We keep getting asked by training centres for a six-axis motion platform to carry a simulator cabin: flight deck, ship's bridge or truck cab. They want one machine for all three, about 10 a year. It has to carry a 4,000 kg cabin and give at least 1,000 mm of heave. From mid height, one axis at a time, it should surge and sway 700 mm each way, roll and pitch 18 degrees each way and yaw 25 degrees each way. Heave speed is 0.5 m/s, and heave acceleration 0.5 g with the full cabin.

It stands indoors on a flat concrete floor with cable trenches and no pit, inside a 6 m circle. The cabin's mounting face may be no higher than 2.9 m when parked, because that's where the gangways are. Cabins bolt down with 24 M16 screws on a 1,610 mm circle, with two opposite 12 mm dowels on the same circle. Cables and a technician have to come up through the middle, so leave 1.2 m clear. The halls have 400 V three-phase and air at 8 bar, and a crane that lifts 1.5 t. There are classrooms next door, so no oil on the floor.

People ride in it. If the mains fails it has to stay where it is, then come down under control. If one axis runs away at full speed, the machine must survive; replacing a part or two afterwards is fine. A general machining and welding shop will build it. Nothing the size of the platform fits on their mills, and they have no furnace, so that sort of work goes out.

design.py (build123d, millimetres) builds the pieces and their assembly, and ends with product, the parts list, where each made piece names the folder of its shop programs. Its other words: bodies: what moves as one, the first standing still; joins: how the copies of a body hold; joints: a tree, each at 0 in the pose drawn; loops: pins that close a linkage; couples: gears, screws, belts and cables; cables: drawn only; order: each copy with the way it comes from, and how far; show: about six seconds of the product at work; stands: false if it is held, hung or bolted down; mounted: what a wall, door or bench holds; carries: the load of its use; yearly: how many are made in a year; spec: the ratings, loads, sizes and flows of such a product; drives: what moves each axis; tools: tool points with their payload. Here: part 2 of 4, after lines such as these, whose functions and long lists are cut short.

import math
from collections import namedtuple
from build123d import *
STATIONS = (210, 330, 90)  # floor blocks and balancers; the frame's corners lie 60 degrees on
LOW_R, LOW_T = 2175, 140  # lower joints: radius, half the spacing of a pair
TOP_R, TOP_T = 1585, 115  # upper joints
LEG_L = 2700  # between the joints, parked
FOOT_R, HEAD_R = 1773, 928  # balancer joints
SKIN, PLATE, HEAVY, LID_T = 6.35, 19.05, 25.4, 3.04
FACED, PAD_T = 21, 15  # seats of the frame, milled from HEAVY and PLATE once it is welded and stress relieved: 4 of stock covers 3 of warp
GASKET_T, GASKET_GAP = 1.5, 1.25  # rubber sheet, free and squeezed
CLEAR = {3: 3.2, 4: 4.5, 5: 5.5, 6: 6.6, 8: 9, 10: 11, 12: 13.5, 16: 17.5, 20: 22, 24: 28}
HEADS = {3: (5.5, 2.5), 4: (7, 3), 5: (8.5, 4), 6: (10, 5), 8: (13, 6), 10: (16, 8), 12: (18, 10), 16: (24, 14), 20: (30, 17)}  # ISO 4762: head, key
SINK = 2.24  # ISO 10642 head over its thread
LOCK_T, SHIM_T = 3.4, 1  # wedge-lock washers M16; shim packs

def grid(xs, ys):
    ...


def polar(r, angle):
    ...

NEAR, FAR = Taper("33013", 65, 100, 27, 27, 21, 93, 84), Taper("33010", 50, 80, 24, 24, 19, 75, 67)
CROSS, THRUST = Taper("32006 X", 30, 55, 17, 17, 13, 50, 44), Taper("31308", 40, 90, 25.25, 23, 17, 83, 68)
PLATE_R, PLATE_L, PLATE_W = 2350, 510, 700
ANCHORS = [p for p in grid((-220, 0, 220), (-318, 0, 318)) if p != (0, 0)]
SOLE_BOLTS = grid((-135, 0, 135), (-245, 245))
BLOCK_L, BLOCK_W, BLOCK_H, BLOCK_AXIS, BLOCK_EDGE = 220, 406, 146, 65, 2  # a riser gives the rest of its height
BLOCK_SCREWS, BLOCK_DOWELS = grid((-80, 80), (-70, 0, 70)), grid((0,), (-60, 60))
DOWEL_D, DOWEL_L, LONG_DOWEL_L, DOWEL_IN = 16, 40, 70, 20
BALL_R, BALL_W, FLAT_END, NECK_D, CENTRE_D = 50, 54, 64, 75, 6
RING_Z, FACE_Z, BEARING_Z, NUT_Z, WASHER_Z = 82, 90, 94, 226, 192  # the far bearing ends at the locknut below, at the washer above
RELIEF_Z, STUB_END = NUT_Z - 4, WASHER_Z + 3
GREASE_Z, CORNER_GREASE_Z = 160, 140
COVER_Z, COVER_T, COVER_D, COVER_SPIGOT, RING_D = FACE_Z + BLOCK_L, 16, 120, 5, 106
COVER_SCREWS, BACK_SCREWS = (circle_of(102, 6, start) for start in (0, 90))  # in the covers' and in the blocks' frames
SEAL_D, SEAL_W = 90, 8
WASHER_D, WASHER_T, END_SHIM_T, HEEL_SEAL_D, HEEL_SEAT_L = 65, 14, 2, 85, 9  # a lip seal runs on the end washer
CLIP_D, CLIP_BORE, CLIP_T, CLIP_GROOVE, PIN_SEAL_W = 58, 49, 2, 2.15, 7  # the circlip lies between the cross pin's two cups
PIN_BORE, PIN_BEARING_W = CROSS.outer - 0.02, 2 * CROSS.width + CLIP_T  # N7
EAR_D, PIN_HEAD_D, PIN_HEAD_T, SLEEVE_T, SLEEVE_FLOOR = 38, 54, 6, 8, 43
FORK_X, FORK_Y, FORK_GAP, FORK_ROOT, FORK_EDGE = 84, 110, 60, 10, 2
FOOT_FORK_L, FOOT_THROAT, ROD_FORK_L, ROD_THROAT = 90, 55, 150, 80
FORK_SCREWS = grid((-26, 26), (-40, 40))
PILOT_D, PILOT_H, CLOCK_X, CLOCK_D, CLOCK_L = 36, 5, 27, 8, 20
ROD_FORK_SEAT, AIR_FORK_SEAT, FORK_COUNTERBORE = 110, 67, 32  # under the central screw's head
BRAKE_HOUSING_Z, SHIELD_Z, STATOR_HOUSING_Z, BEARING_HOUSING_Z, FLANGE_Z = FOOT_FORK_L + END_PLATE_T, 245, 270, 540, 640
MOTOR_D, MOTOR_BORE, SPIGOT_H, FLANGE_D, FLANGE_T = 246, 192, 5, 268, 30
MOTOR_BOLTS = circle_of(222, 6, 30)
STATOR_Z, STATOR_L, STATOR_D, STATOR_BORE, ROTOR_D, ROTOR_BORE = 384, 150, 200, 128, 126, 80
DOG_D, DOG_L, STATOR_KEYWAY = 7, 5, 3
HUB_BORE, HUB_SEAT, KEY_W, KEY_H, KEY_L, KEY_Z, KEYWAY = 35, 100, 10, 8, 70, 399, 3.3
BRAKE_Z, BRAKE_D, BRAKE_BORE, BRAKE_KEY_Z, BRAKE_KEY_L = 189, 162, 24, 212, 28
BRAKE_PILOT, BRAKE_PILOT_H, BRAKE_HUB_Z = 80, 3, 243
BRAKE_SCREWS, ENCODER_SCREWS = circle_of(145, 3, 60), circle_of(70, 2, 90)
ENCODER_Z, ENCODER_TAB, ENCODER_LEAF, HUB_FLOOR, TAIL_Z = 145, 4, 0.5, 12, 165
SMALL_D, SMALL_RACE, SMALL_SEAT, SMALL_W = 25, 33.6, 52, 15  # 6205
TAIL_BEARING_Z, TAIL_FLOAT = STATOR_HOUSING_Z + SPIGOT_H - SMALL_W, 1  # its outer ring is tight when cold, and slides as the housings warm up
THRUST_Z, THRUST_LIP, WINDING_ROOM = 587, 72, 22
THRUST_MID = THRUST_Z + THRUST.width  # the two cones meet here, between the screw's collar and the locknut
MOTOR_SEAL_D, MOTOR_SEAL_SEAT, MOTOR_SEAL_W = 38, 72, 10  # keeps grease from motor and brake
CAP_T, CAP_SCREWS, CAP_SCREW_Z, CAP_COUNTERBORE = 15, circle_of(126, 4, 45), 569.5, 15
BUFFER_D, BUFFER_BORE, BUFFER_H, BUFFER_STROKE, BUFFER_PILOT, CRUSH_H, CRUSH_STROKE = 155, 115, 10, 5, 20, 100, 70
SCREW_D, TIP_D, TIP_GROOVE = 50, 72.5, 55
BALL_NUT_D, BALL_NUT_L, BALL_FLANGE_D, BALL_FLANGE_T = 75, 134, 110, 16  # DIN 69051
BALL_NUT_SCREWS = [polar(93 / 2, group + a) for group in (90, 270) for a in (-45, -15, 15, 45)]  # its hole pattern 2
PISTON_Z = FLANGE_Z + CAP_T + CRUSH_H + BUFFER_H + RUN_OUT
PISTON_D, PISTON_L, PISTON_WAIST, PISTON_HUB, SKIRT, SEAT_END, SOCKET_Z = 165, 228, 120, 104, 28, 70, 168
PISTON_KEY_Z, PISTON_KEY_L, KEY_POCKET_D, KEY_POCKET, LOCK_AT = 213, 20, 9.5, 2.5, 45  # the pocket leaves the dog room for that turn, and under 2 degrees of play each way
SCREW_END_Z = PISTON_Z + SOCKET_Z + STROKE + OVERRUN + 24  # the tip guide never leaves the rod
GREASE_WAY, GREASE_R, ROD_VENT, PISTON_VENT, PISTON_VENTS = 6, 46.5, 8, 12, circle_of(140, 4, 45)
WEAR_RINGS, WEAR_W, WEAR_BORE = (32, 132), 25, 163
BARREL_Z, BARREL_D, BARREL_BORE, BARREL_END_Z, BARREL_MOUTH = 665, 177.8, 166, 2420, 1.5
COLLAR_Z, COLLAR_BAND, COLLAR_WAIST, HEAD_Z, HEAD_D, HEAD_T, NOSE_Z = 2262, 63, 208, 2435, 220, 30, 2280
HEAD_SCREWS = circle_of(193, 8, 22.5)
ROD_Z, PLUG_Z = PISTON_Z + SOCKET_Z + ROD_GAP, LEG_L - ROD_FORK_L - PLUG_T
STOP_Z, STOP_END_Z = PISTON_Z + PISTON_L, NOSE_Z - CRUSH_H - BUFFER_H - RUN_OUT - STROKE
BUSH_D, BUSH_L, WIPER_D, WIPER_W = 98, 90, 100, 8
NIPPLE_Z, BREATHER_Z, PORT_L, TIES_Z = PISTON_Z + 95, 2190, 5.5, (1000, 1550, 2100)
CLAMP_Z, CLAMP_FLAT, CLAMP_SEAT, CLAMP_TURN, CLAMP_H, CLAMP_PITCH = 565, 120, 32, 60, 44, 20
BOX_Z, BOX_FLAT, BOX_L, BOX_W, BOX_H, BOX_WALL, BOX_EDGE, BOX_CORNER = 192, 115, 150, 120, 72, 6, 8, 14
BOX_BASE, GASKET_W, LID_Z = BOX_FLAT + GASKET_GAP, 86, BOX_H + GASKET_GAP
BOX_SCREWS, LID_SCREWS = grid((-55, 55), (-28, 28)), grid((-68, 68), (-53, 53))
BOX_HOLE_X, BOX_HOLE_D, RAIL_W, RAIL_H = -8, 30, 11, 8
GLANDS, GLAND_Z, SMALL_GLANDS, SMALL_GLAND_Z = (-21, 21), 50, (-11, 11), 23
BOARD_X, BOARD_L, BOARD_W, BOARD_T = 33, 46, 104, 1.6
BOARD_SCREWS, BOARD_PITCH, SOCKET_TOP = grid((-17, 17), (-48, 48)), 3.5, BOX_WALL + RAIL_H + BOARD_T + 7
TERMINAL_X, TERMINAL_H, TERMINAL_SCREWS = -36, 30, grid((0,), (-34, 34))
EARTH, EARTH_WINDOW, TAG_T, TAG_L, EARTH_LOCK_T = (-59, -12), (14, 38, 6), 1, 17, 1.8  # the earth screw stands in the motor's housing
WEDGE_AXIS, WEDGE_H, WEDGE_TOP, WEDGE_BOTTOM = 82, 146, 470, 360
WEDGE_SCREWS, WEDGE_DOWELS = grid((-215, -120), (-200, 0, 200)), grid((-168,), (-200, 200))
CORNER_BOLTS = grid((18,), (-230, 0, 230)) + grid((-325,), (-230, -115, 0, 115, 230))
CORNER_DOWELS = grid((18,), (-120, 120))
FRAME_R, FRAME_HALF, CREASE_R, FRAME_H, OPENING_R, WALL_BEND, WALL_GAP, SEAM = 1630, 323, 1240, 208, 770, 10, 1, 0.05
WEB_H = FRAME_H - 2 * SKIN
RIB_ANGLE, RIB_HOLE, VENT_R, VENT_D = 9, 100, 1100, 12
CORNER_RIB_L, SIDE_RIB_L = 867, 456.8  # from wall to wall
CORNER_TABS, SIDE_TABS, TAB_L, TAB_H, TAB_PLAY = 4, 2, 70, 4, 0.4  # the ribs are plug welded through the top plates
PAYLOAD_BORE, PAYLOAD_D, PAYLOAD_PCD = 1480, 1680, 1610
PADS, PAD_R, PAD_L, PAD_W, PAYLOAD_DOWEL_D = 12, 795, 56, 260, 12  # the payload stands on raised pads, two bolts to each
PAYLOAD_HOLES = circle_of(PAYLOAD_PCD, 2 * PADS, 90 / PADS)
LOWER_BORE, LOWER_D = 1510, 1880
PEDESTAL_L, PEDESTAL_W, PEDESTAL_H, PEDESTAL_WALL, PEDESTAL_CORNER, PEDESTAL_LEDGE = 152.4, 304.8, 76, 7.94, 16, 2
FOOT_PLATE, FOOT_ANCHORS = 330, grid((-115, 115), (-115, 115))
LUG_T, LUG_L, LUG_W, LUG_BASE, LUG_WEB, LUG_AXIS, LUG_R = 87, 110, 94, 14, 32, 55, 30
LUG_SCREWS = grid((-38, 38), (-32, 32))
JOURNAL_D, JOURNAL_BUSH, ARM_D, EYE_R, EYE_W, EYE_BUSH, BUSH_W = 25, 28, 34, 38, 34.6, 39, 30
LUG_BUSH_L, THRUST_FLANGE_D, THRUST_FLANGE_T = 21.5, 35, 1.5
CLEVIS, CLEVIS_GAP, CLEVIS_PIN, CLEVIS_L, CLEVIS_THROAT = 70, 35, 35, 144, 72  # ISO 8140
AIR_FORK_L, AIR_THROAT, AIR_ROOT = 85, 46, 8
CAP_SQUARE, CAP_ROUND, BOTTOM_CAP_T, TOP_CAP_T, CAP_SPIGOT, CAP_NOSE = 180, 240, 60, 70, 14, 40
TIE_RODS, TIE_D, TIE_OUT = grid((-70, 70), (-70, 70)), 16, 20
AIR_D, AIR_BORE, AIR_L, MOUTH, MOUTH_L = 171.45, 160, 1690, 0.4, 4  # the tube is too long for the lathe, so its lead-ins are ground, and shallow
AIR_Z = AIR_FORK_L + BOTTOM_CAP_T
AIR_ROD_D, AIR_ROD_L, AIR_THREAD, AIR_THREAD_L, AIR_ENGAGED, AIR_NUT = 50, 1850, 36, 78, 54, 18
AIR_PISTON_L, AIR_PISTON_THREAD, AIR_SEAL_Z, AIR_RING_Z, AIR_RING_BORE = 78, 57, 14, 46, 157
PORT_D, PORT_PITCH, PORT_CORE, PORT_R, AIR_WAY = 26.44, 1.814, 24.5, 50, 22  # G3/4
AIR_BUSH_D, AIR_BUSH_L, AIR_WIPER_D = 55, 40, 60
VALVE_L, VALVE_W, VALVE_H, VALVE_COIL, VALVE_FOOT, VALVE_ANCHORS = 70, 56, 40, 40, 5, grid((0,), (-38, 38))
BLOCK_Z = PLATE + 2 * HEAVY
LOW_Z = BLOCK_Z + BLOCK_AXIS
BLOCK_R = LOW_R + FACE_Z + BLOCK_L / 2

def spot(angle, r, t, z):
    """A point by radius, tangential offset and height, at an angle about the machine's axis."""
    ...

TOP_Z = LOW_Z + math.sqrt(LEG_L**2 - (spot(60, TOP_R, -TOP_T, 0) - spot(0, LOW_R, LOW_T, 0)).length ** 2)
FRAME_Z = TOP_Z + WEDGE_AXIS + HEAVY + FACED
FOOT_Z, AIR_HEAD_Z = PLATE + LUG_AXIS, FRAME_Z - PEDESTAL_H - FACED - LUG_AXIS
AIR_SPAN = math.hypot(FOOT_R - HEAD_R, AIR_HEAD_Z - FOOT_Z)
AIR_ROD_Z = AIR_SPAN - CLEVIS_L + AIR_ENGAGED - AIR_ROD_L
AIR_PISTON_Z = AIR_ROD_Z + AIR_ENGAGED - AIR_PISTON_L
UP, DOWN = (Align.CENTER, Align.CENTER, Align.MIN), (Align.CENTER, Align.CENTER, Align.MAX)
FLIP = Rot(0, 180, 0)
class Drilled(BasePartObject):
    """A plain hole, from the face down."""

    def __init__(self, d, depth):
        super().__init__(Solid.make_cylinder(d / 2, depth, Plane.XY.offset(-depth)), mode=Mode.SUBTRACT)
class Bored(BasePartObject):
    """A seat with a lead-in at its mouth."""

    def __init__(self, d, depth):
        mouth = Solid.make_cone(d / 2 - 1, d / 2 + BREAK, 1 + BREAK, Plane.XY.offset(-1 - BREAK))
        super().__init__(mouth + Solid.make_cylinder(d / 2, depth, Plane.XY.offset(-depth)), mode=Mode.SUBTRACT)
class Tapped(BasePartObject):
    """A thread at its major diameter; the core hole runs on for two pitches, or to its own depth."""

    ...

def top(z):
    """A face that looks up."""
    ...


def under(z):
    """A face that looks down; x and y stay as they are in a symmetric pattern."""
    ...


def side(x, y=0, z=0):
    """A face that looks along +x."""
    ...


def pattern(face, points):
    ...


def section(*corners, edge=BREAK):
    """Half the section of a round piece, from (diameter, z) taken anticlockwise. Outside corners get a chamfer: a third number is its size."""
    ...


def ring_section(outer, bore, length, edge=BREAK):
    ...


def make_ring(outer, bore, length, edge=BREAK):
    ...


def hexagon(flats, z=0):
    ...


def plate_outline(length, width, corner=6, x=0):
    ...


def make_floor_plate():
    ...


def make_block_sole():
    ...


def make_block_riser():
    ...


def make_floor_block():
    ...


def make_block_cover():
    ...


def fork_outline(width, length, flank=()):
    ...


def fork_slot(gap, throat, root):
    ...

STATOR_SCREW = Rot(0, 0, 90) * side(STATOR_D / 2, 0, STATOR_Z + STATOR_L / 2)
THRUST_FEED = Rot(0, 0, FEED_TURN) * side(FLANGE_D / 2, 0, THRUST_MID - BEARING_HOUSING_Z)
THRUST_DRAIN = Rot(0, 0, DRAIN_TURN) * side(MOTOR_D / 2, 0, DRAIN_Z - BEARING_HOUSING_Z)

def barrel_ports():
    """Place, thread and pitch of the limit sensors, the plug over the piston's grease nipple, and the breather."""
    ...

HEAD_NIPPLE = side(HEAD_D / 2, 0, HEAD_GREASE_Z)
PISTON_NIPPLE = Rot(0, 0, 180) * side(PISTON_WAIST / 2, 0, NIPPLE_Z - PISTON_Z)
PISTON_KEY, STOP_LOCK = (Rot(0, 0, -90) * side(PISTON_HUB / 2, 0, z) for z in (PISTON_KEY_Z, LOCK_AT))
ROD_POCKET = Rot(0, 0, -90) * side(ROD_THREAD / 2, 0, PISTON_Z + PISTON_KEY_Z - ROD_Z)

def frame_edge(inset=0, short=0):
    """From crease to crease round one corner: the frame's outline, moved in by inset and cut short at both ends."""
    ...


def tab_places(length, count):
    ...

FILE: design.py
def make_outer_wall():
    with BuildPart() as wall:
        with BuildSketch() as strip:
            Polygon(*frame_edge(0, WALL_GAP), *frame_edge(SKIN, WALL_GAP)[::-1], align=None)
            fillet(strip.vertices().filter_by_position(Axis.X, FRAME_R - SKIN - 0.1, FRAME_R - SKIN + 0.1), WALL_BEND)
            fillet(strip.vertices().group_by(Axis.X)[-1], WALL_BEND + SKIN)
        extrude(amount=WEB_H)
    return wall.part


INNER_ARC = 120 - math.degrees(SEAM / OPENING_R)


def make_inner_wall():
    with BuildPart() as wall:
        revolve(ring_section(2 * (OPENING_R + SKIN), 2 * OPENING_R, WEB_H, 0), Axis.Z, INNER_ARC)
    return wall.part


def rib(length, holes, tabs):
    """An upright web, in the flat; its holes lighten it and vent the cells. Its tabs end below the top skin's face, which leaves room for their welds."""
    with BuildPart() as web:
        with BuildSketch():
            Rectangle(length, WEB_H, align=Align.MIN)
            with Locations(*grid(tab_places(length, tabs), (WEB_H,))):
                Rectangle(TAB_L, 2 * TAB_H)
            with Locations((length / 2, WEB_H / 2)):
                with GridLocations(length / holes, 0, holes, 1):
                    Circle(RIB_HOLE / 2, mode=Mode.SUBTRACT)
        extrude(amount=SKIN)
    return web.part


def make_corner_rib():
    return rib(CORNER_RIB_L, 3, CORNER_TABS)


def make_side_rib():
    return rib(SIDE_RIB_L, 2, SIDE_TABS)


def make_payload_ring():
    with BuildPart() as ring:
        revolve(ring_section(PAYLOAD_D, PAYLOAD_BORE, PLATE, 0), Axis.Z)
        with Locations(*pattern(top(PLATE), PAYLOAD_HOLES)):
            Drilled(16, PLATE)  # M16, tapped in line with the pads
    return ring.part


def make_payload_pad():
    """Any two opposite pads take the payload's dowels."""
    centre = Pos(-PAD_R, 0, PAD_T)
    with BuildPart() as pad:
        extrude(plate_outline(PAD_L, PAD_W, 12), PAD_T)
        with Locations(*pattern(centre, (PAYLOAD_HOLES[0], PAYLOAD_HOLES[-1]))):
            Drilled(16, PAD_T)  # M16
        with Locations(centre * Pos(PAYLOAD_PCD / 2, 0)):
            Drilled(PAYLOAD_DOWEL_D, PAD_T)
    return pad.part


def make_lower_ring():
    with BuildPart() as ring:
        with BuildSketch():
            Circle(LOWER_D / 2)
            Circle(LOWER_BORE / 2, mode=Mode.SUBTRACT)
            with PolarLocations(HEAD_R, 3):  # notches round the pedestals and their welds
                RectangleRounded(PEDESTAL_L + 16, PEDESTAL_W + 16, PEDESTAL_CORNER + 8, mode=Mode.SUBTRACT)
        extrude(amount=SKIN)
    return ring.part


def make_pedestal():
    with BuildPart() as pedestal:
        with BuildSketch():
            RectangleRounded(PEDESTAL_L, PEDESTAL_W, PEDESTAL_CORNER)
            RectangleRounded(PEDESTAL_L - 2 * PEDESTAL_WALL, PEDESTAL_W - 2 * PEDESTAL_WALL, PEDESTAL_CORNER - PEDESTAL_WALL, mode=Mode.SUBTRACT)
        extrude(amount=PEDESTAL_H)
    return pedestal.part


LUG_HOLES = [(x, y + t) for t in (-LUG_T, LUG_T) for x, y in LUG_SCREWS]


def make_pedestal_plate():
    with BuildPart() as plate:
        extrude(plate_outline(PEDESTAL_L - 2 * PEDESTAL_LEDGE, PEDESTAL_W - 2 * PEDESTAL_LEDGE, PEDESTAL_CORNER - PEDESTAL_LEDGE), FACED)
        with Locations(*pattern(top(FACED), LUG_HOLES)):
            Drilled(12, FACED)  # M12
    return plate.part


# Balancers


def make_foot_plate():
    """Stands on the foundation like the floor plates; no pit is sunk for it"""
    with BuildPart() as plate:
        extrude(plate_outline(FOOT_PLATE, FOOT_PLATE), PLATE)
        with Locations(*pattern(top(PLATE), FOOT_ANCHORS)):
            Drilled(CLEAR[24], PLATE)
        with Locations(*pattern(top(PLATE), LUG_HOLES)):
            Drilled(12, PLATE)  # M12
    return plate.part


def lug_outline():
    with BuildSketch(Plane.XZ) as sketch:
        with BuildLine():
            Polyline((-LUG_L / 2, LUG_BASE), (-LUG_L / 2, 0), (LUG_L / 2, 0), (LUG_L / 2, LUG_BASE))
            foot = Vector(LUG_L / 2, LUG_BASE - LUG_AXIS)
            x, z = polar(LUG_R, math.degrees(math.atan2(foot.Y, foot.X) + math.acos(LUG_R / foot.length)))
            for way in (-1, 1):
                Line((way * LUG_L / 2, LUG_BASE), (way * x, LUG_AXIS + z))
            ThreePointArc((x, LUG_AXIS + z), (0, LUG_AXIS + LUG_R), (-x, LUG_AXIS + z))
        make_face()
    return sketch.sketch


def make_lug():
    with BuildPart() as lug:
        Box(LUG_L, LUG_W, LUG_BASE, align=UP)
        extrude(lug_outline(), LUG_WEB / 2, both=True)
        with Locations(Pos(0, LUG_WEB / 2, LUG_AXIS) * Rot(-90, 0, 0)):
            Bored(JOURNAL_BUSH, LUG_WEB)
        with Locations(*pattern(top(LUG_BASE), LUG_SCREWS)):
            Drilled(CLEAR[12], LUG_BASE)
    return lug.part


def trunnion_section():
    arm, end, d = LUG_T - LUG_WEB / 2 - THRUST_FLANGE_T - 0.15, LUG_T + LUG_WEB / 2, JOURNAL_D - 0.05
    with BuildSketch(Plane.XZ) as half:
        Circle(EYE_R)
        split(bisect_by=Plane.YZ)
        add(Plane.XZ.to_local_coords(section((0, -end), (d, -end, 1.5), (d, -arm), (ARM_D, -arm), (ARM_D, arm), (d, arm), (d, end, 1.5), (0, end)).face()))
    return half.sketch


def make_trunnion():
    face = Rot(-90, 0, 0) * top(EYE_W / 2)
    with BuildPart() as trunnion:
        revolve(trunnion_section(), Axis.Z)
        with Locations(face, Rot(0, 0, 180) * face):
            Box(3 * EYE_R, 3 * EYE_R, EYE_R, align=UP, mode=Mode.SUBTRACT)
        with Locations(face):
            Bored(EYE_BUSH, EYE_W)
    return trunnion.part


def bottom_cap_section():
    t, d, root = BOTTOM_CAP_T, AIR_BORE - 0.1, AIR_BORE - 4.8  # groove for an O-ring 155 x 3
    return section((0, -PILOT_H), (PILOT_D - 0.04, -PILOT_H), (PILOT_D - 0.04, 0), (CAP_ROUND, 0), (CAP_ROUND, t), (d, t), (d, t + 5, 0), (root, t + 5), (root, t + 9), (d, t + 9, 0),
                   (d, t + CAP_SPIGOT, 1.5), (0, t + CAP_SPIGOT))


def top_cap_section():
    t, d, nose, crown, clear = TOP_CAP_T, AIR_BORE - 0.1, 76, TOP_CAP_T + CAP_NOSE, AIR_ROD_D + 1
    seat = crown - WIPER_W - AIR_BUSH_L
    return section((clear, -CAP_SPIGOT), (d, -CAP_SPIGOT, 1.5), (d, 0), (CAP_ROUND, 0), (CAP_ROUND, t), (nose, t), (nose, crown, 3), (AIR_WIPER_D, crown), (AIR_WIPER_D, crown - WIPER_W),
                   (AIR_BUSH_D, crown - WIPER_W), (AIR_BUSH_D, seat), (clear, seat, 0))


def air_cap(half, thickness, inner_face, forked):
    with BuildPart() as cap:
        revolve(half, Axis.Z)
        Box(CAP_SQUARE, CAP_SQUARE, 4 * thickness, mode=Mode.INTERSECT)
        with Locations(*pattern(top(thickness), TIE_RODS)):
            Drilled(CLEAR[TIE_D], thickness)
        with Locations(side(CAP_SQUARE / 2, 0, thickness / 2)):
            Tapped(PORT_D, 18, PORT_PITCH, CAP_SQUARE / 2 - PORT_R + AIR_WAY / 2 + 2, PORT_CORE)
        with Locations(inner_face * Pos(PORT_R, 0)):
            Drilled(AIR_WAY, CAP_SPIGOT + thickness / 2)
        if forked:
            with Locations(under(-PILOT_H)):
                Tapped(20, 46)
            with Locations(under(0) * Pos(0, CLOCK_X)):
                Drilled(CLOCK_D, CLOCK_L / 2 + 2)
    return cap.part


def make_bottom_cap():
    return air_cap(bottom_cap_section(), BOTTOM_CAP_T, top(BOTTOM_CAP_T + CAP_SPIGOT), True)


def make_top_cap():
    return air_cap(top_cap_section(), TOP_CAP_T, under(-CAP_SPIGOT), False)


def make_air_barrel():
    """Hard anodised cylinder tube; its mouths lead the O-ring in, and with a fitting cone the piston seal."""
    mouth = AIR_BORE + 2 * MOUTH
    with BuildPart() as barrel:
        revolve(section((mouth, 0), (AIR_D, 0), (AIR_D, AIR_L), (mouth, AIR_L), (AIR_BORE, AIR_L - MOUTH_L), (AIR_BORE, MOUTH_L), edge=0), Axis.Z)
    return barrel.part


TIE_L, TIE_THREAD = BOTTOM_CAP_T + AIR_L + TOP_CAP_T + 2 * TIE_OUT, 40


def make_tie_rod():
    return make_ring(TIE_D, 0, TIE_L, 1)


def make_air_rod():
    """A fitting sleeve on the upper thread leads bush and wiper over the shoulder."""
    a, b = AIR_ENGAGED, AIR_ROD_L - AIR_THREAD_L  # M36 x 2 at both ends
    with BuildPart() as rod:
        revolve(section((0, 0), (AIR_THREAD, 0), (AIR_THREAD, a), (AIR_ROD_D, a), (AIR_ROD_D, b), (AIR_THREAD, b), (AIR_THREAD, AIR_ROD_L), (0, AIR_ROD_L), edge=0), Axis.Z)
    return rod.part


def make_air_piston():
    """Its thread is blind, so no air passes along the rod."""
    d, length = AIR_BORE - 1, AIR_PISTON_L
    groove = lambda z, root, width: [(d, z, 0), (root, z), (root, z + width), (d, z + width, 0)]
    with BuildPart() as piston:
        revolve(section((0, 0), (d, 0, 1.5), *groove(AIR_SEAL_Z, 145, 12), *groove(AIR_RING_Z, AIR_RING_BORE, 20), (d, length, 1.5), (0, length)), Axis.Z)
        with Locations(top(length)):
            Tapped(AIR_THREAD, AIR_PISTON_THREAD, 2)
    return piston.part


# Bought parts


def make_socket_screw(d, length):
    head, key = HEADS[d]
    with BuildPart() as screw:
        revolve(section((0, -length), (d, -length), (d, 0), (head, 0, 0), (head, d, d / 10), (0, d), edge=0), Axis.Z)
        extrude(hexagon(key, d), -0.55 * d, mode=Mode.SUBTRACT)
    return screw.part


def make_sunk_screw(d, length):
    with BuildPart() as screw:
        revolve(section((0, -length), (d, -length), (d, (1 - SINK) * d / 2), (SINK * d, 0), (0, 0), edge=0), Axis.Z)
        extrude(hexagon(2 * d / 3), -0.4 * d, mode=Mode.SUBTRACT)
    return screw.part


def make_hex_bolt(d, length):
    with BuildPart() as bolt:
        Cylinder(d / 2, length, align=DOWN)
        extrude(hexagon(1.5 * d), 0.625 * d)
    return bolt.part


def make_nut(d, flats, height):
    with BuildPart() as nut:
        extrude(hexagon(flats), height)
        Hole(d / 2)
    return nut.part


def make_dowel(d, length):
    return make_ring(d, 0, length, d / 10)


def make_anchor():
    """M24 with washer and nut."""
    with BuildPart() as anchor:
        revolve(section((0, -PLATE), (24, -PLATE, 0), (24, 0), (44, 0, 0), (44, 4, 0), (24, 4), (24, 34, 2), (0, 34)), Axis.Z)
        extrude(hexagon(36, 4), 21.5)
    return anchor.part


def make_eye_bolt():
    with BuildPart() as eye:
        revolve(section((0, -20), (12, -20), (12, 0), (30, 0, 0), (30, 6, 2), (0, 6)), Axis.Z)
        with Locations((0, 0, 26)):
            Torus(21, 6, rotation=(0, 90, 0))
    return eye.part


def make_grease_nipple(d=8):
    with BuildPart() as nipple:
        revolve(section((0, -PORT_L), (d, -PORT_L), (d, 0), (5, 0), (5, 8), (6.5, 9), (6.5, 11), (4.5, 13), (0, 13), edge=0), Axis.Z)
        extrude(hexagon(d + 1), 4)
    return nipple.part


def make_locknut(d, outer, width):
    """DIN 981, with four slots for a socket."""
    with BuildPart() as nut:
        revolve(ring_section(outer, d, width, 0), Axis.Z)
        with PolarLocations(outer / 2, 4):
            Box(5, 6, 3 * width, mode=Mode.SUBTRACT)
    return nut.part


def make_cone(bearing):
    """The inner ring of a tapered roller bearing with its rollers and cage; the big end lies at z = 0."""
    _, bore, outer, width, length, cup, big, small = bearing
    rib, nose, end = (bore + outer) / 2, bore + (outer - bore) / 4, length - 2
    last = big + (small - big) * (end - width + cup) / cup
    with BuildPart() as cone:
        revolve(section((bore, 0, 1.5 if bore > 30 else 1), (rib, 0), (rib, 2), (big, 2), (big, width - cup), (last, end), (nose, end), (nose, length), (bore, length, 1), edge=0), Axis.Z)
    return cone.part


def make_cup(bearing):
    """The outer ring, where it stands on its cone."""
    _, _, outer, width, _, length, big, small = bearing
    with BuildPart() as cup:
        revolve(section((big + 0.1, width - length), (outer, width - length), (outer, width), (small + 0.1, width)), Axis.Z)
    return cup.part


def make_lug_bush():
    """ISO 3547; its flange stands on z = 0 and takes the trunnion's thrust."""
    d, end = JOURNAL_BUSH + 0.05, THRUST_FLANGE_T - LUG_BUSH_L
    with BuildPart() as bush:
        revolve(section((JOURNAL_D, end), (d, end), (d, 0), (THRUST_FLANGE_D, 0), (THRUST_FLANGE_D, THRUST_FLANGE_T), (JOURNAL_D, THRUST_FLANGE_T), edge=0.3), Axis.Z)
    return bush.part


def make_set_screw(d, length, dog=0):
    tip = [(0, -length), (DOG_D, -length), (DOG_D, dog - length), (d, dog - length)] if dog else [(0, -length), (d, -length, 0.6)]
    with BuildPart() as screw:
        revolve(section(*tip, (d, 0), (0, 0), edge=0), Axis.Z)
        extrude(hexagon(d / 2), -0.4 * d, mode=Mode.SUBTRACT)
    return screw.part


def make_split_ring(outer, bore, width, gap):
    with BuildPart() as ring:
        revolve(ring_section(outer, bore, width, 0), Axis.Z)
        Box(outer, gap, 3 * width, align=(Align.MIN, Align.CENTER, Align.CENTER), mode=Mode.SUBTRACT)
    return ring.part


def make_lip_seal(shaft, seat, width):
    outer = seat + 0.3
    with BuildPart() as seal:
        revolve(section((shaft + 2, 0), (outer, 0), (outer, width), (outer - 4, width, 0), (outer - 4, 2), (shaft + 5, 2), (shaft + 3, width - 1), (shaft - 0.3, width - 2)), Axis.Z)
    return seal.part


def make_piston_seal():
    with BuildPart() as seal:
        revolve(section((145, 0), (148, 0), (152, 5), (157, 0), (AIR_BORE + 1.8, 1), (AIR_BORE - 1, 11), (145, 11), edge=0), Axis.Z)
    return seal.part


def make_o_ring():
    with BuildPart() as ring:
        Torus(79, 1.5)
    return ring.part


def make_key(width, height, length):
    """DIN 6885 A; it lies along z and stands up along x."""
    with BuildPart() as key:
        with BuildSketch(Plane.YZ):
            with Locations((0, length / 2)):
                SlotOverall(length, width, rotation=90)
        extrude(amount=height)
    return key.part


KEY_X, BRAKE_KEY_X = HUB_BORE / 2 - 5, BRAKE_BORE / 2 - 4


def make_ball_screw():
    """Bought with its journals ground; z is taken from the leg's lower joint."""
    collar, groove = THRUST_MID + THRUST.cone, SCREW_END_Z + SMALL_W
    journal = SMALL_D + 0.012  # k5
    steps = [(12, TAIL_Z), (BRAKE_BORE + 0.02, BRAKE_Z + 4), (journal, BRAKE_HUB_Z), (29, TAIL_BEARING_Z + SMALL_W), (30, STATOR_Z - 12), (HUB_BORE, STATOR_Z + 2), (MOTOR_SEAL_D, STATOR_Z + HUB_SEAT),
             (THRUST.bore, THRUST_Z - 13), (SCREW_D, collar), (31, SCREW_END_Z - 10), (journal, SCREW_END_Z), (23.9, groove), (SMALL_D, groove + 1.3), (0, groove + 5)]
    corners = [(0, steps[0][1])] + [(d, z) for (d, a), (_, b) in zip(steps, steps[1:]) for z in (a, b)] + [(0, steps[-1][1])]
    keys = [Pos(KEY_X, 0, KEY_Z) * make_key(KEY_W, KEY_H, KEY_L), Pos(BRAKE_KEY_X, 0, BRAKE_KEY_Z) * make_key(8, 7, BRAKE_KEY_L)]
    with BuildPart() as screw:
        revolve(section(*corners, edge=0), Axis.Z)
        add(keys, mode=Mode.SUBTRACT)
        with Locations(under(TAIL_Z)):
            Tapped(5, 15)
    return screw.part


def make_ball_nut():
    t = BALL_FLANGE_T
    with BuildPart() as nut:
        revolve(section((SCREW_D + 0.1, -t), (BALL_FLANGE_D, -t), (BALL_FLANGE_D, 0), (BALL_NUT_D, 0), (BALL_NUT_D, BALL_NUT_L), (SCREW_D + 0.1, BALL_NUT_L)), Axis.Z)
        with Locations(*BALL_NUT_SCREWS):
            Drilled(CLEAR[10], t)
        with Locations((-GREASE_R, 0)):
            Drilled(GREASE_WAY, t / 2)  # its grease port
    return nut.part


def make_stator():
    """Its stack is 0.25 larger than the cold housing, so that it stays tight 100 K warmer; it stands here as shrunk in"""
    d = STATOR_D + 0.09
    with BuildPart() as stator:
        revolve(section((134, -28, 6), (186, -28, 6), (186, 0), (d, 0), (d, STATOR_L), (186, STATOR_L), (186, STATOR_L + 24, 6), (134, STATOR_L + 24, 6), (134, STATOR_L),
                        (STATOR_BORE, STATOR_L), (STATOR_BORE, 0), (134, 0)), Axis.Z)
        with Locations((0, STATOR_D / 2, 0)):
            Box(DOG_D + 0.05, 2 * STATOR_KEYWAY, STATOR_L, align=UP, mode=Mode.SUBTRACT)
    return stator.part


def make_brake_body():
    height = SHIELD_Z - BRAKE_Z
    crown = height + BRAKE_PILOT_H
    with BuildPart() as brake:
        revolve(section((50, 0), (BRAKE_D, 0, 2), (BRAKE_D, height), (BRAKE_PILOT, height), (BRAKE_PILOT, crown), (50, crown, 0),
                        (50, 48.2, 0), (126, 48.2), (126, 37.8), (50, 37.8, 0)), Axis.Z)
        with Locations(*pattern(top(height), BRAKE_SCREWS)):
            Drilled(CLEAR[8], height)
        with Locations(*pattern(under(0), ENCODER_SCREWS)):
            Drilled(4, 12)
    return brake.part


def make_brake_disc():
    end = BRAKE_HUB_Z - BRAKE_Z  # against the screw's shoulder
    with BuildPart() as disc:
        revolve(section((BRAKE_BORE, 20), (44, 20), (44, 38), (124, 38), (124, 48), (44, 48), (44, end), (BRAKE_BORE, end), edge=0), Axis.Z)
        Box(BRAKE_BORE / 2 + KEYWAY, 8, 60, align=(Align.MIN, Align.CENTER, Align.MIN), mode=Mode.SUBTRACT)
    return disc.part


def make_encoder_case():
    """It rides on the shaft. Its stator coupling, a leaf ring with two feet on the brake, holds it against turning and yields to growth and run-out."""
    leaf = BRAKE_Z - ENCODER_Z - ENCODER_TAB
    height = leaf + ENCODER_LEAF
    with BuildPart() as case:
        revolve(section((10, 0), (58, 0, 2), (58, height, 0), (20.1, height, 0), (20.1, 20.1, 0), (44, 20.1), (44, 17.9), (20.1, 17.9, 0), (20.1, 3), (10, 3)), Axis.Z)
        with BuildSketch(Plane.XY.offset(leaf)):
            Circle(41)
            Circle(31, mode=Mode.SUBTRACT)
            with GridLocations(60, 0, 2, 1):
                Rectangle(8, 10)
        extrude(amount=ENCODER_LEAF)
        with Locations(*pattern(top(leaf + ENCODER_TAB), ENCODER_SCREWS)):
            Cylinder(4.5, ENCODER_TAB, align=DOWN)
            Drilled(CLEAR[4], ENCODER_TAB)
    return case.part


def make_encoder_hub():
    """A blind hollow shaft, drawn onto the ball screw's tail by a central screw."""
    floor = TAIL_Z - ENCODER_Z
    with BuildPart() as hub:
        revolve(section((CLEAR[5], HUB_FLOOR), (20, HUB_FLOOR), (20, 18), (42, 18), (42, 20), (20, 20), (20, 46), (12, 46), (12, floor), (CLEAR[5], floor), edge=0), Axis.Z)
    return hub.part


def make_limit_sensor():
    with BuildPart() as sensor:
        revolve(section((0, -PORT_L), (12, -PORT_L), (12, 16, 2), (0, 16)), Axis.Z)
        extrude(hexagon(17), 4)
    return sensor.part


def make_port_plug(d, height):
    with BuildPart() as plug:
        revolve(section((0, -PORT_L), (d, -PORT_L), (d, height, 1), (0, height)), Axis.Z)
        extrude(hexagon(d + 3), 4)
    return plug.part


def make_cable_tie():
    """Round the barrel and the sensor's lead."""
    with BuildPart() as tie:
        with BuildSketch():
            for r, mode in ((BARREL_D / 2 + 1.2, Mode.ADD), (BARREL_D / 2, Mode.SUBTRACT)):
                Circle(r, mode=mode)
                Polygon(polar(r, -20), (r / math.cos(math.radians(20)), 0), polar(r, 20), align=None, mode=mode)
        extrude(amount=4.8)
    return tie.part


def make_gland(d, flats, height, cable):
    dome = flats - 2
    with BuildPart() as gland:
        revolve(section((0, -8), (d, -8), (d, 0), (dome, 0, 0), (dome, height, flats / 6), (0, height)), Axis.Z)
        extrude(hexagon(flats), height / 5)
        Hole(cable / 2)
    return gland.part


def make_terminal_block():
    with BuildPart() as block:
        Box(24, 78, 5, align=UP)
        Box(24, 56, TERMINAL_H, align=UP)
        with Locations(*pattern(top(TERMINAL_H), grid((-6, 6), (-21, -7, 7, 21)))):
            Drilled(7, 8)
        with Locations(*pattern(top(5), TERMINAL_SCREWS)):
            Drilled(CLEAR[4], 5)
    return block.part


def make_earth_tag():
    with BuildPart() as tag:
        Cylinder(5, TAG_T, align=UP)
        Box(5, TAG_L, TAG_T, align=(Align.CENTER, Align.MAX, Align.MIN))
        with Locations(Pos(0, -TAG_L, 3.2) * Rot(-90, 0, 0)):
            Cylinder(3, 10, align=UP)
        Hole(CLEAR[5] / 2)
    return tag.part


CABLE_D, SENSOR_CABLE, HOSE = 16, 5, 28


def make_cable_clamp():
    with BuildPart() as clamp:
        Box(30, 70, CLAMP_H, align=UP)
        with Locations(*[side(15, y, CLAMP_H - 16) for y in (-CLAMP_PITCH, CLAMP_PITCH)]):
            Drilled(CABLE_D, 30)
        with Locations(top(CLAMP_H)):
            Drilled(CLEAR[8], CLAMP_H)
    return clamp.part


def make_plug(d, length):
    """A round connector with a coupling nut and keyed insert; the cable enters at z = 0."""
    with BuildPart() as plug:
        revolve(section((0, 0), (0.7 * d, 0, 3), (0.7 * d, 0.25 * length), (0.88 * d, 0.3 * length), (0.88 * d, 0.7 * length), (d, 0.7 * length), (d, length),
                        (0.8 * d, length), (0.8 * d, 0.85 * length), (0, 0.85 * length)), Axis.Z)
        with Locations((0.39 * d, 0, 0.85 * length)):
            Box(0.08 * d, 0.08 * d, 0.12 * length, align=UP)
    return plug.part


def make_rod_clevis():
    with BuildPart() as clevis:
        extrude(fork_outline(CLEVIS, CLEVIS_THROAT + 18), CLEVIS / 2, both=True)
        with Locations(top(CLEVIS_L)):
            Cylinder(30, CLEVIS_L - CLEVIS_THROAT, align=DOWN)
        extrude(fork_slot(CLEVIS_GAP, CLEVIS_THROAT, 1), CLEVIS, both=True, mode=Mode.SUBTRACT)
        with Locations(top(CLEVIS_L)):
            Drilled(AIR_THREAD, CLEVIS_L - CLEVIS_THROAT + 1)
        with Locations(Rot(-90, 0, 0)):
            Hole(CLEVIS_PIN / 2)
    return clevis.part


def make_clevis_pin():
    d, ear = CLEVIS_PIN - 0.05, CLEVIS / 2
    with BuildPart() as pin:
        revolve(section((0, -ear - 5), (44, -ear - 5, 1), (44, -ear), (d, -ear), (d, ear + 0.2, 0), (33, ear + 0.2), (33, ear + 1.8), (d, ear + 1.8, 0), (d, ear + 6, 1), (0, ear + 6)), Axis.Z)
    return pin.part

def make_silencer():
    with BuildPart() as silencer:
        revolve(section((16, -14, 0), (PORT_D, -14), (PORT_D, 0), (32, 0, 0), (32, 14), (46, 14, 2), (46, 110, 3), (0, 110), (0, 100), (16, 100)), Axis.Z)
        extrude(hexagon(32.2), 12)
        with Locations(top(13)):
            Drilled(16, 14)
    return silencer.part


def make_dump_valve():
    """The hose's port is on top, and the tank's line comes up into the one below. Its silenced exhaust points along -x, its coil and pressure switch along +x."""
    with BuildPart() as valve:
        extrude(plate_outline(VALVE_L, VALVE_W, 4), VALVE_H)
        extrude(plate_outline(24, VALVE_W + 40), VALVE_FOOT)
        with Locations(side(VALVE_L / 2, 0, VALVE_H / 2)):
            Box(32, 44, VALVE_COIL, align=UP)
        with Locations(side(-VALVE_L / 2, 0, VALVE_H / 2)):
            Cylinder(16, 36, align=DOWN)
        with Locations(top(VALVE_H), under(0)):
            Drilled(PORT_D, 16)
            Drilled(AIR_WAY, VALVE_H / 2)
        with Locations(*pattern(top(VALVE_FOOT), VALVE_ANCHORS)):
            Drilled(CLEAR[8], VALVE_FOOT)
    return valve.part


def make_air_coupling():
    """Screws in along -z; the hose is crimped into its ferrule, and rises through a sleeve that keeps it from kinking."""
    d, length = COUPLING
    with BuildPart() as coupling:
        revolve(section((0, -14), (PORT_D, -14), (PORT_D, 0), (d, 0, 0), (d, length, 2), (0, length)), Axis.Z)
        extrude(hexagon(d + 2), 12)
        Hole(9)
    return coupling.part


ELBOW_OUT, ELBOW_UP, ELBOW_BEND = 110, 120, 35


def make_air_elbow():
    """Screws in along -z; its hose tail points along -x."""
    with BuildPart() as elbow:
        with BuildLine(Plane.XZ) as path:
            FilletPolyline((0, -14), (0, ELBOW_OUT), (-ELBOW_UP, ELBOW_OUT), radius=ELBOW_BEND)
        with BuildSketch(Plane.XY.offset(-14)):
            Circle(PORT_D / 2)
            Circle(9, mode=Mode.SUBTRACT)
        sweep(path=path.line)
        with BuildSketch(Plane.XY, Plane.XY.offset(35), Plane(side(-70, 0, ELBOW_OUT))):
            RegularPolygon(18, 6, major_radius=False)
            Circle(10, mode=Mode.SUBTRACT)
        extrude(amount=22)
    return elbow.part


# Where the links stand: each mount is a body's name and its frame

X, Y, Z = Vector(1, 0, 0), Vector(0, 1, 0), Vector(0, 0, 1)
SIX, THREE = range(6), range(3)


def frame(origin, y, z):
    return Plane(origin, x_dir=y.cross(z), z_dir=z).location


def way(place, direction=Z):
    return (place * Pos(direction)).position - place.position


HAND = [-1, 1] * 3
LEG_ANGLE = [a for a in STATIONS for _ in range(2)]
CORNER_OF = [(i // 2 - (HAND[i] < 0)) % 3 for i in SIX]
LOW = [spot(LEG_ANGLE[i], LOW_R, HAND[i] * LOW_T, LOW_Z) for i in SIX]
TOP = [spot(LEG_ANGLE[i] + 60 * HAND[i], TOP_R, -HAND[i] * TOP_T, TOP_Z) for i in SIX]
ALONG = [(TOP[i] - LOW[i]).normalized() for i in SIX]
LOW_SHAFT = [spot(LEG_ANGLE[i], 1, 0, 0) for i in SIX]
TOP_SHAFT = [spot(LEG_ANGLE[i] + 60 * HAND[i], -1, 0, 0) for i in SIX]
LOW_PIN = [ALONG[i].cross(LOW_SHAFT[i]).normalized() for i in SIX]
TOP_PIN = [ALONG[i].cross(TOP_SHAFT[i]).normalized() for i in SIX]
FORK_TURN = LOW_PIN[0].get_angle(TOP_PIN[0])
FOOT = [spot(a, FOOT_R, 0, FOOT_Z) for a in STATIONS]
AIR_HEAD = [spot(a, HEAD_R, 0, AIR_HEAD_Z) for a in STATIONS]
AIR_ALONG = [(AIR_HEAD[k] - FOOT[k]).normalized() for k in THREE]
ACROSS = [spot(a, 0, 1, 0) for a in STATIONS]
AIR_PIN = [ACROSS[k].cross(AIR_ALONG[k]) for k in THREE]

FLOORS = [("base", Rot(0, 0, a) * Pos(PLATE_R, 0, 0)) for a in STATIONS]
BLOCKS = [("base", Rot(0, 0, a) * Pos(BLOCK_R, 0, BLOCK_Z)) for a in STATIONS]
FEET = [("base", Rot(0, 0, a) * Pos(FOOT_R, 0, PLATE)) for a in STATIONS]
LOW_SEATS = [("base", frame(LOW[i], Z, LOW_SHAFT[i])) for i in SIX]
LOW_KNUCKLES = [(f"floor knuckle {i + 1}", frame(LOW[i], -HAND[i] * LOW_PIN[i], LOW_SHAFT[i])) for i in SIX]
BARRELS = [(f"barrel {i + 1}", frame(LOW[i], LOW_PIN[i], ALONG[i])) for i in SIX]
SPINDLES = [(f"screw {i + 1}", BARRELS[i][1]) for i in SIX]
TIPS = [(f"tip guide {i + 1}", BARRELS[i][1]) for i in SIX]
RODS = [(f"rod {i + 1}", frame(LOW[i], TOP_PIN[i], ALONG[i])) for i in SIX]
RAMS = [(RODS[i][0], BARRELS[i][1]) for i in SIX]  # parked, the piston's nipple faces its plug in the barrel
PISTONS = [(body, place * top(PISTON_Z)) for body, place in RAMS]
TOP_KNUCKLES = [(f"corner knuckle {i + 1}", frame(TOP[i], TOP_PIN[i], TOP_SHAFT[i])) for i in SIX]
TOP_SEATS = [("platform", frame(TOP[i], Z, TOP_SHAFT[i])) for i in SIX]
PIN_WAYS = [pin * math.copysign(1, sign * pin.Z) for sign, pins in ((-1, LOW_PIN), (1, TOP_PIN)) for pin in pins]  # the heads face away from floor and frame
PINS = [(body, frame(at, along, pin)) for (body, _), at, along, pin in zip(BARRELS + RODS, LOW + TOP, ALONG * 2, PIN_WAYS)]
BOXES = [(body, place * side(BOX_BASE, 0, BOX_Z) * Rot(0, 0, 180)) for body, place in BARRELS]
HOUSINGS = [(body, place * Rot(0, 0, hand * CLAMP_TURN)) for (body, place), hand in zip(BARRELS, HAND)]  # the cable clamp faces away from the twin leg
CORNERS = [("platform", Rot(0, 0, a + 60) * Pos(TOP_R, 0, TOP_Z + WEDGE_AXIS)) for a in STATIONS]
THIRDS = [("platform", Rot(0, 0, a + 60) * top(FRAME_Z)) for a in STATIONS]
CREASES = [("platform", Rot(0, 0, a) * top(FRAME_Z)) for a in STATIONS]
PEDESTALS = [("platform", Rot(0, 0, a) * Pos(HEAD_R, 0, AIR_HEAD_Z + LUG_AXIS) * under(0)) for a in STATIONS]
TRUNNIONS = [(f"{end} trunnion {k + 1}", frame(at[k], AIR_PIN[k], ACROSS[k])) for end, at in (("foot", FOOT), ("head", AIR_HEAD)) for k in THREE]
CYLINDERS = [(f"cylinder {k + 1}", frame(FOOT[k], ACROSS[k], AIR_ALONG[k])) for k in THREE]
AIR_RODS = [(f"air rod {k + 1}", CYLINDERS[k][1]) for k in THREE]
AIR_PINS = [(body, frame(at, across, -pin)) for (body, _), at, across, pin in zip(CYLINDERS + AIR_RODS, FOOT + AIR_HEAD, ACROSS * 2, AIR_PIN * 2)]

KNUCKLES, SEATS, LUG_BEDS = LOW_KNUCKLES + TOP_KNUCKLES, LOW_SEATS + TOP_SEATS, FEET + PEDESTALS
EYES = [(body, place) for (body, _), (_, place) in zip(KNUCKLES, PINS)]
SQUEEZE = (GASKET_T - GASKET_GAP) / 2
ON_PIN, TURN = Rot(-90, 0, 0), Rot(0, 0, -90)
LUGS = [Pos(0, -LUG_T), Rot(0, 0, 180) * Pos(0, -LUG_T)]
TOP_CAP_Z, CAP_Z = AIR_Z + AIR_L, FLANGE_Z + SPIGOT_H
AIR_PORT = side(CAP_SQUARE / 2, 0, AIR_FORK_L + BOTTOM_CAP_T / 2)
CLAMP = side(CLAMP_FLAT, 0, CLAMP_Z)
POWER_HANG, SIGNAL_HANG, HANG_Z = (2270, 530), (2215, 470), 260  # where the cable loops hang
POWER_R, SIGNAL_R, PLUG_AT, POWER_PLUG, SIGNAL_PLUG = 1995, 2060, 230, (54, 110), (34, 80)
COUPLINGS, COUPLING = ((1500, -330), (1400, 310), (1600, -570)), (35, 180)
VALVES = [("base", Rot(0, 0, a) * Pos(*at) * Rot(0, 0, 180)) for a, at in zip(STATIONS, COUPLINGS)]
VALVE_PLUG, VALVE_PLUG_X = (16, 45), 130


def on(mounts, *places):
    """For each mount, the body and place of its copies."""
    return [[(body, base * place) for place in places or [Location()]] for body, base in mounts]


def lying(r, d):
    return [[("base", Rot(0, 0, a) * Pos(r, hand * PLUG_AT, d / 2) * Rot(hand * 90, 0, 0))] for a, hand in zip(LEG_ANGLE, HAND)]


def pin_pair(mounts, width=PIN_BEARING_W):
    return on(mounts, top(-width / 2), under(width / 2))


def thrust_pair(mounts):
    return on(mounts, under(THRUST_MID), top(THRUST_MID))


PLACES = {
    "Floor plate": on(FLOORS),
    "Floor anchor": on(FLOORS, *pattern(top(PLATE), ANCHORS)),
    "Block sole": on(FLOORS, top(PLATE)),
    "Sole washer": on(FLOORS, *pattern(top(PLATE + HEAVY), SOLE_BOLTS)),
    "Sole bolt": on(FLOORS, *pattern(top(PLATE + HEAVY + LOCK_T), SOLE_BOLTS)),
    "Floor block": on(BLOCKS),
    "Block riser": on(BLOCKS, top(-HEAVY)),
    "Block screw": on(BLOCKS, *pattern(under(-2 * HEAVY), BLOCK_SCREWS)),
    "Block dowel": on(BLOCKS, *pattern(under(DOWEL_IN), BLOCK_DOWELS)),
    "Eye bolt": on(BLOCKS, top(BLOCK_H)),
    "Block nipple": on(LOW_SEATS, ON_PIN * Pos(0, -GREASE_Z, BLOCK_H - BLOCK_AXIS)),
    "Block cover": on(LOW_SEATS, top(COVER_Z)),
    "Cover screw": on(LOW_SEATS, *pattern(top(COVER_Z + COVER_T), COVER_SCREWS)),
    "Shaft cup": on(LOW_SEATS, top(BEARING_Z)),
    "Far cup": on(LOW_SEATS, under(NUT_Z)) + on(TOP_SEATS, under(WASHER_Z)),
    "Shaft cone": on(LOW_KNUCKLES, top(BEARING_Z)),
    "Far cone": on(LOW_KNUCKLES, under(NUT_Z)) + on(TOP_KNUCKLES, under(WASHER_Z)),
    "Floor knuckle": on(LOW_KNUCKLES),
    "Shaft locknut": on(LOW_KNUCKLES, top(NUT_Z)),
    "Seal ring": on(SEATS, top(RING_Z)),
    "Shaft seal": on(SEATS, under(RING_Z + SEAL_W)),
    "Pin bearing cup": pin_pair(EYES),
    "Pin bearing cone": pin_pair(PINS),
    "Cone shim": on(PINS, top(-CLIP_T / 2)),
    "Pin seal": pin_pair(EYES, BALL_W),
    "Bearing circlip": on(EYES, top(-CLIP_T / 2)),
    "Cross pin": on(PINS),
    "Pin sleeve": on(PINS),
    "Pin bolt": on(PINS, under(-FORK_Y / 2 - PIN_HEAD_T)),
    "Pin nut": on(PINS, top(FORK_Y / 2 + SLEEVE_T)),
    "Foot fork": on(BARRELS),
    "Fork screw": on(BARRELS, *pattern(top(BRAKE_HOUSING_Z + SPIGOT_H), FORK_SCREWS)),
    "End plate": on(BARRELS, top(FOOT_FORK_L)),
    "Motor bolt": on(BARRELS, *pattern(under(FOOT_FORK_L), MOTOR_BOLTS)),
    "Brake housing": on(BARRELS, top(BRAKE_HOUSING_Z)),
    "Encoder": on(BARRELS, top(ENCODER_Z)),
    "Encoder hub": on(SPINDLES, top(ENCODER_Z)),
    "Hub screw": on(SPINDLES, under(ENCODER_Z + HUB_FLOOR)),
    "Encoder screw": on(BARRELS, *pattern(under(BRAKE_Z - ENCODER_TAB), ENCODER_SCREWS)),
    "Brake": on(BARRELS, top(BRAKE_Z)),
    "Brake disc": on(SPINDLES, top(BRAKE_Z)),
    "Brake key": on(SPINDLES, Pos(BRAKE_KEY_X, 0, BRAKE_KEY_Z)),
    "Brake screw": on(BARRELS, *pattern(under(BRAKE_Z), BRAKE_SCREWS)),
    "Tail bearing outer": on(BARRELS, top(TAIL_BEARING_Z)),
    "Tail bearing inner": on(SPINDLES, top(TAIL_BEARING_Z)),
    "Stator housing": on(BARRELS, top(STATOR_HOUSING_Z)),
    "Motor stator": on(BARRELS, top(STATOR_Z)),
    "Stator screw": on(BARRELS, STATOR_SCREW * top(25 - STATOR_KEYWAY)),
    "Motor rotor": on(SPINDLES, top(STATOR_Z)),
    "Rotor hub": on(SPINDLES, top(STATOR_Z)),
    "Rotor key": on(SPINDLES, Pos(KEY_X, 0, KEY_Z)),
    "Rotor locknut": on(SPINDLES, under(STATOR_Z)),
    "Bearing housing": on(HOUSINGS, top(BEARING_HOUSING_Z)),
    "Thrust nipple": on(HOUSINGS, top(BEARING_HOUSING_Z) * THRUST_FEED),
    "Grease relief": on(HOUSINGS, top(BEARING_HOUSING_Z) * THRUST_DRAIN),
    "Motor seal": on(BARRELS, top(BEARING_HOUSING_Z + WINDING_ROOM)),
    "Thrust shim": on(BARRELS, top(THRUST_MID + THRUST.width)),
    "Thrust cup": thrust_pair(BARRELS),
    "Thrust cone": thrust_pair(SPINDLES),
    "Thrust locknut": on(SPINDLES, under(THRUST_MID - THRUST.cone)),
    "Bearing cap": on(HOUSINGS, top(CAP_Z)),
    "Cap screw": on(HOUSINGS, *pattern(under(CAP_SCREW_Z), CAP_SCREWS)),
    "Lower crush ring": on(BARRELS, top(FLANGE_Z + CAP_T)),
    "Upper crush ring": on(BARRELS, under(NOSE_Z)),
    "Lower buffer": on(BARRELS, top(FLANGE_Z + CAP_T + CRUSH_H)),
    "Upper buffer": on(BARRELS, under(NOSE_Z - CRUSH_H)),
    "Ball screw": on(SPINDLES),
    "Ball nut": on(PISTONS, top(SKIRT)),
    "Nut screw": on(PISTONS, *pattern(under(SKIRT - BALL_FLANGE_T), BALL_NUT_SCREWS)),
    "Tip bearing inner": on(SPINDLES, top(SCREW_END_Z)),
    "Tip bearing outer": on(TIPS, top(SCREW_END_Z)),
    "Tip guide": on(TIPS, under(SCREW_END_Z + SMALL_W)),
    "Tip circlip": on(SPINDLES, top(SCREW_END_Z + SMALL_W)),
    "Guide circlip": on(TIPS, under(SCREW_END_Z)),
    "Piston": on(PISTONS),
    "Piston nipple": on(PISTONS, PISTON_NIPPLE),
    "Wear ring": on(PISTONS, *[top(z + 0.2) * TURN for z in WEAR_RINGS]),
    "Rod tube": on(RAMS, top(ROD_Z)),
    "Key screw": on(RAMS, top(ROD_Z) * ROD_POCKET * top(PISTON_KEY_L - KEY_POCKET)),
    "Stop collar": on(RAMS, top(STOP_Z)),
    "Lock screw": on(RAMS, top(STOP_Z) * STOP_LOCK),
    "Rod plug": on(RAMS, top(PLUG_Z)),
    "Rod fork": on(RODS, top(LEG_L) * FLIP),
    "Rod fork screw": on(RODS, top(LEG_L - ROD_FORK_SEAT)),
    "Fork dowel": on(RODS, Pos(-CLOCK_X, 0, LEG_L - ROD_FORK_L - CLOCK_L / 2)) + on(CYLINDERS, under(AIR_FORK_L + CLOCK_L / 2) * Pos(0, CLOCK_X)),
    "Barrel flange": on(BARRELS, top(FLANGE_Z)),
    "Flange bolt": on(BARRELS, *pattern(top(FLANGE_Z + FLANGE_T), MOTOR_BOLTS)),
    "Barrel": on(BARRELS, top(BARREL_Z)),
    "Barrel collar": on(BARRELS, top(COLLAR_Z)),
    "Front head": on(BARRELS, top(HEAD_Z)),
    "Head screw": on(BARRELS, *pattern(top(HEAD_Z + HEAD_T), HEAD_SCREWS)),
    "Head nipple": on(BARRELS, top(HEAD_Z) * HEAD_NIPPLE),
    "Rod bush": on(BARRELS, top(HEAD_Z + HEAD_T - WIPER_W - BUSH_L)),
    "Rod wiper": on(BARRELS, top(HEAD_Z + HEAD_T - WIPER_W)),
    "Limit sensor": on(BARRELS, *[place for place, _, _ in barrel_ports()[:2]]),
    "Cable tie": on(BARRELS, *[top(z) for z in TIES_Z]),
    "Access plug": on(BARRELS, barrel_ports()[2][0]),
    "Breather": on(BARRELS, barrel_ports()[3][0]),
    "Box gasket": on(BOXES, top(SQUEEZE - GASKET_T)),
    "Terminal box": on(BOXES),
    "Box screw": on(BOXES, *pattern(top(BOX_WALL), BOX_SCREWS)),
    "Terminal block": on(BOXES, Pos(TERMINAL_X, 0, BOX_WALL)),
    "Terminal screw": on(BOXES, *pattern(Pos(TERMINAL_X, 0, BOX_WALL + 5), TERMINAL_SCREWS)),
    "Earth tag": on(BOXES, Pos(*EARTH, -GASKET_GAP) * Rot(0, 0, 180)),
    "Earth washer": on(BOXES, Pos(*EARTH, TAG_T - GASKET_GAP)),
    "Earth screw": on(BOXES, Pos(*EARTH, TAG_T + EARTH_LOCK_T - GASKET_GAP)),
    "Junction board": on(BOXES, Pos(BOARD_X, 0, BOX_WALL + RAIL_H)),
    "Board screw": on(BOXES, *pattern(Pos(BOARD_X, 0, BOX_WALL + RAIL_H + BOARD_T), BOARD_SCREWS)),
    "Cable gland": on(BOXES, *[side(BOX_L / 2, y, GLAND_Z) for y in GLANDS]),
    "Sensor gland": on(BOXES, *[side(BOX_L / 2, y, SMALL_GLAND_Z) for y in SMALL_GLANDS]),
    "Lid gasket": on(BOXES, top(BOX_H - SQUEEZE)),
    "Box lid": on(BOXES, top(LID_Z)),
    "Lid screw": on(BOXES, *pattern(top(LID_Z + LID_T), LID_SCREWS)),
    "Cable clamp": on(HOUSINGS, CLAMP),
    "Clamp screw": on(HOUSINGS, CLAMP * top(CLAMP_H)),
    "Power plug": lying(POWER_R, POWER_PLUG[0]),
    "Signal plug": lying(SIGNAL_R, SIGNAL_PLUG[0]),
    "Corner knuckle": on(TOP_KNUCKLES),
    "Corner cup": on(TOP_SEATS, top(BEARING_Z)),
    "Corner cone": on(TOP_KNUCKLES, top(BEARING_Z)),
    "End shim": on(TOP_KNUCKLES, top(STUB_END)),
    "End washer": on(TOP_KNUCKLES, top(WASHER_Z)),
    "End bolt": on(TOP_KNUCKLES, top(WASHER_Z + WASHER_T)),
    "Heel seal": on(TOP_SEATS, under(WASHER_Z + SEAL_W)),  # its lip faces the bearing, so spent grease leaves by the front seal
    "Corner block": on(CORNERS),
    "Corner nipple": on(CORNERS, *pattern(under(-WEDGE_H), grid((-CORNER_GREASE_Z,), (-TOP_T, TOP_T)))),
    "Corner plate": on(CORNERS),
    "Wedge screw": on(CORNERS, *pattern(top(HEAVY), WEDGE_SCREWS)),
    "Wedge dowel": on(CORNERS, *pattern(top(-DOWEL_IN), WEDGE_DOWELS)),
    "Corner washer": on(CORNERS, *pattern(under(0), CORNER_BOLTS)),
    "Corner bolt": on(CORNERS, *pattern(under(-LOCK_T), CORNER_BOLTS)),
    "Corner dowel": on(CORNERS, *pattern(top(2), CORNER_DOWELS)),
    "Corner pad": on(CORNERS, top(HEAVY)),
    "Deck plate": on(THIRDS),
    "Top plate": on(THIRDS, top(FRAME_H - SKIN)),
    "Outer wall": on(THIRDS, top(SKIN)),
    "Inner wall": on(THIRDS, top(SKIN) * Rot(0, 0, 60 - INNER_ARC / 2)),
    "Corner rib": on(THIRDS, *[Rot(0, 0, a) * Pos(OPENING_R + SKIN, SKIN / 2, SKIN) * Rot(90, 0, 0) for a in (-RIB_ANGLE, RIB_ANGLE)]),
    "Side rib": on(CREASES, Pos(OPENING_R + SKIN, SKIN / 2, SKIN) * Rot(90, 0, 0)),
    "Payload ring": on(CREASES[:1], top(FRAME_H)),
    "Payload pad": on(CREASES[:1], *[Rot(0, 0, 360 * (k + 0.5) / PADS) * Pos(PAD_R, 0, FRAME_H + PLATE) for k in range(PADS)]),
    "Lower ring": on(CREASES[:1], top(-SKIN)),
    "Pedestal": on(PEDESTALS, top(-FACED - PEDESTAL_H)),
    "Pedestal plate": on(PEDESTALS, top(-FACED)),
    "Foot plate": on(FEET, top(-PLATE)),
    "Foot anchor": on(FEET, *pattern(Location(), FOOT_ANCHORS)),
    "Lug": on(LUG_BEDS, *LUGS),
    "Lug bush": on(LUG_BEDS, *[lug * top(LUG_AXIS) * ON_PIN * top(LUG_WEB / 2) for lug in LUGS]),
    "Lug screw": on(LUG_BEDS, *pattern(top(LUG_BASE), LUG_HOLES)),
    "Trunnion": on(TRUNNIONS),
    "Trunnion bush": on(TRUNNIONS, ON_PIN * top(-BUSH_W / 2)),
    "Clevis pin": on(AIR_PINS),
    "Pin circlip": on(AIR_PINS, top(CLEVIS / 2 + 0.25)),
    "Cylinder fork": on(CYLINDERS, TURN),
    "Cylinder fork screw": on(CYLINDERS, under(AIR_FORK_SEAT)),
    "Bottom cap": on(CYLINDERS, top(AIR_FORK_L)),
    "Cap O-ring": on(CYLINDERS, top(AIR_Z + 7)),
    "Air elbow": on(CYLINDERS, AIR_PORT),
    "Air barrel": on(CYLINDERS, top(AIR_Z)),
    "Top cap": on(CYLINDERS, top(TOP_CAP_Z)),
    "Silencer": on(CYLINDERS, side(CAP_SQUARE / 2, 0, TOP_CAP_Z + TOP_CAP_T / 2)),
    "Air rod bush": on(CYLINDERS, top(TOP_CAP_Z + TOP_CAP_T + CAP_NOSE - WIPER_W - AIR_BUSH_L)),
    "Air rod wiper": on(CYLINDERS, top(TOP_CAP_Z + TOP_CAP_T + CAP_NOSE - WIPER_W)),
    "Tie rod": on(CYLINDERS, *pattern(top(AIR_FORK_L - TIE_OUT), TIE_RODS)),
    "Tie nut": on(CYLINDERS, *pattern(top(TOP_CAP_Z + TOP_CAP_T), TIE_RODS), *pattern(under(AIR_FORK_L), TIE_RODS)),
    "Air rod": on(AIR_RODS, top(AIR_ROD_Z)),
    "Air piston": on(AIR_RODS, top(AIR_PISTON_Z)),
    "Piston seal": on(AIR_RODS, top(AIR_PISTON_Z + AIR_SEAL_Z + 0.5)),
    "Piston band": on(AIR_RODS, top(AIR_PISTON_Z + AIR_RING_Z + 0.2)),
    "Clevis nut": on(AIR_RODS, top(AIR_SPAN - CLEVIS_L - AIR_NUT)),
    "Rod clevis": on(AIR_RODS, top(AIR_SPAN) * TURN * FLIP),
    "Dump valve": on(VALVES),
    "Valve anchor": on(VALVES, *pattern(top(VALVE_FOOT), VALVE_ANCHORS)),
    "Valve plug": on(VALVES, side(VALVE_PLUG_X, 0, VALVE_PLUG[0] / 2)),
    "Air coupling": on(VALVES, top(VALVE_H)),
}


def copies(name, piece):
    return [place * piece for row in PLACES[name] for _, place in row]


if __name__ == "__main__":
    assembly = Compound(children=[
        *copies("Floor plate", make_floor_plate()),  # Floor plate
        *copies("Floor anchor", make_anchor()),  # Floor anchor
        *copies("Block sole", make_block_sole()),  # Block sole
        *copies("Sole washer", make_ring(25.4, 17, LOCK_T, 0)),  # Sole washer
        *copies("Sole bolt", make_hex_bolt(16, 45)),  # Sole bolt
        *copies("Floor block", make_floor_block()),  # Floor block
        *copies("Block riser", make_block_riser()),  # Block riser
        *copies("Block screw", make_sunk_screw(12, 70)),  # Block screw
        *copies("Block dowel", make_dowel(DOWEL_D, LONG_DOWEL_L)),  # Block dowel
        *copies("Eye bolt", make_eye_bolt()),  # Eye bolt
        *copies("Block nipple", make_grease_nipple()),  # Block nipple
        *copies("Block cover", make_block_cover()),  # Block cover
        *copies("Cover screw", make_sunk_screw(6, 25)),  # Cover screw
        *copies("Shaft cup", make_cup(NEAR)),  # Shaft cup
        *copies("Shaft cone", make_cone(NEAR)),  # Shaft cone
        *copies("Far cup", make_cup(FAR)),  # Far cup
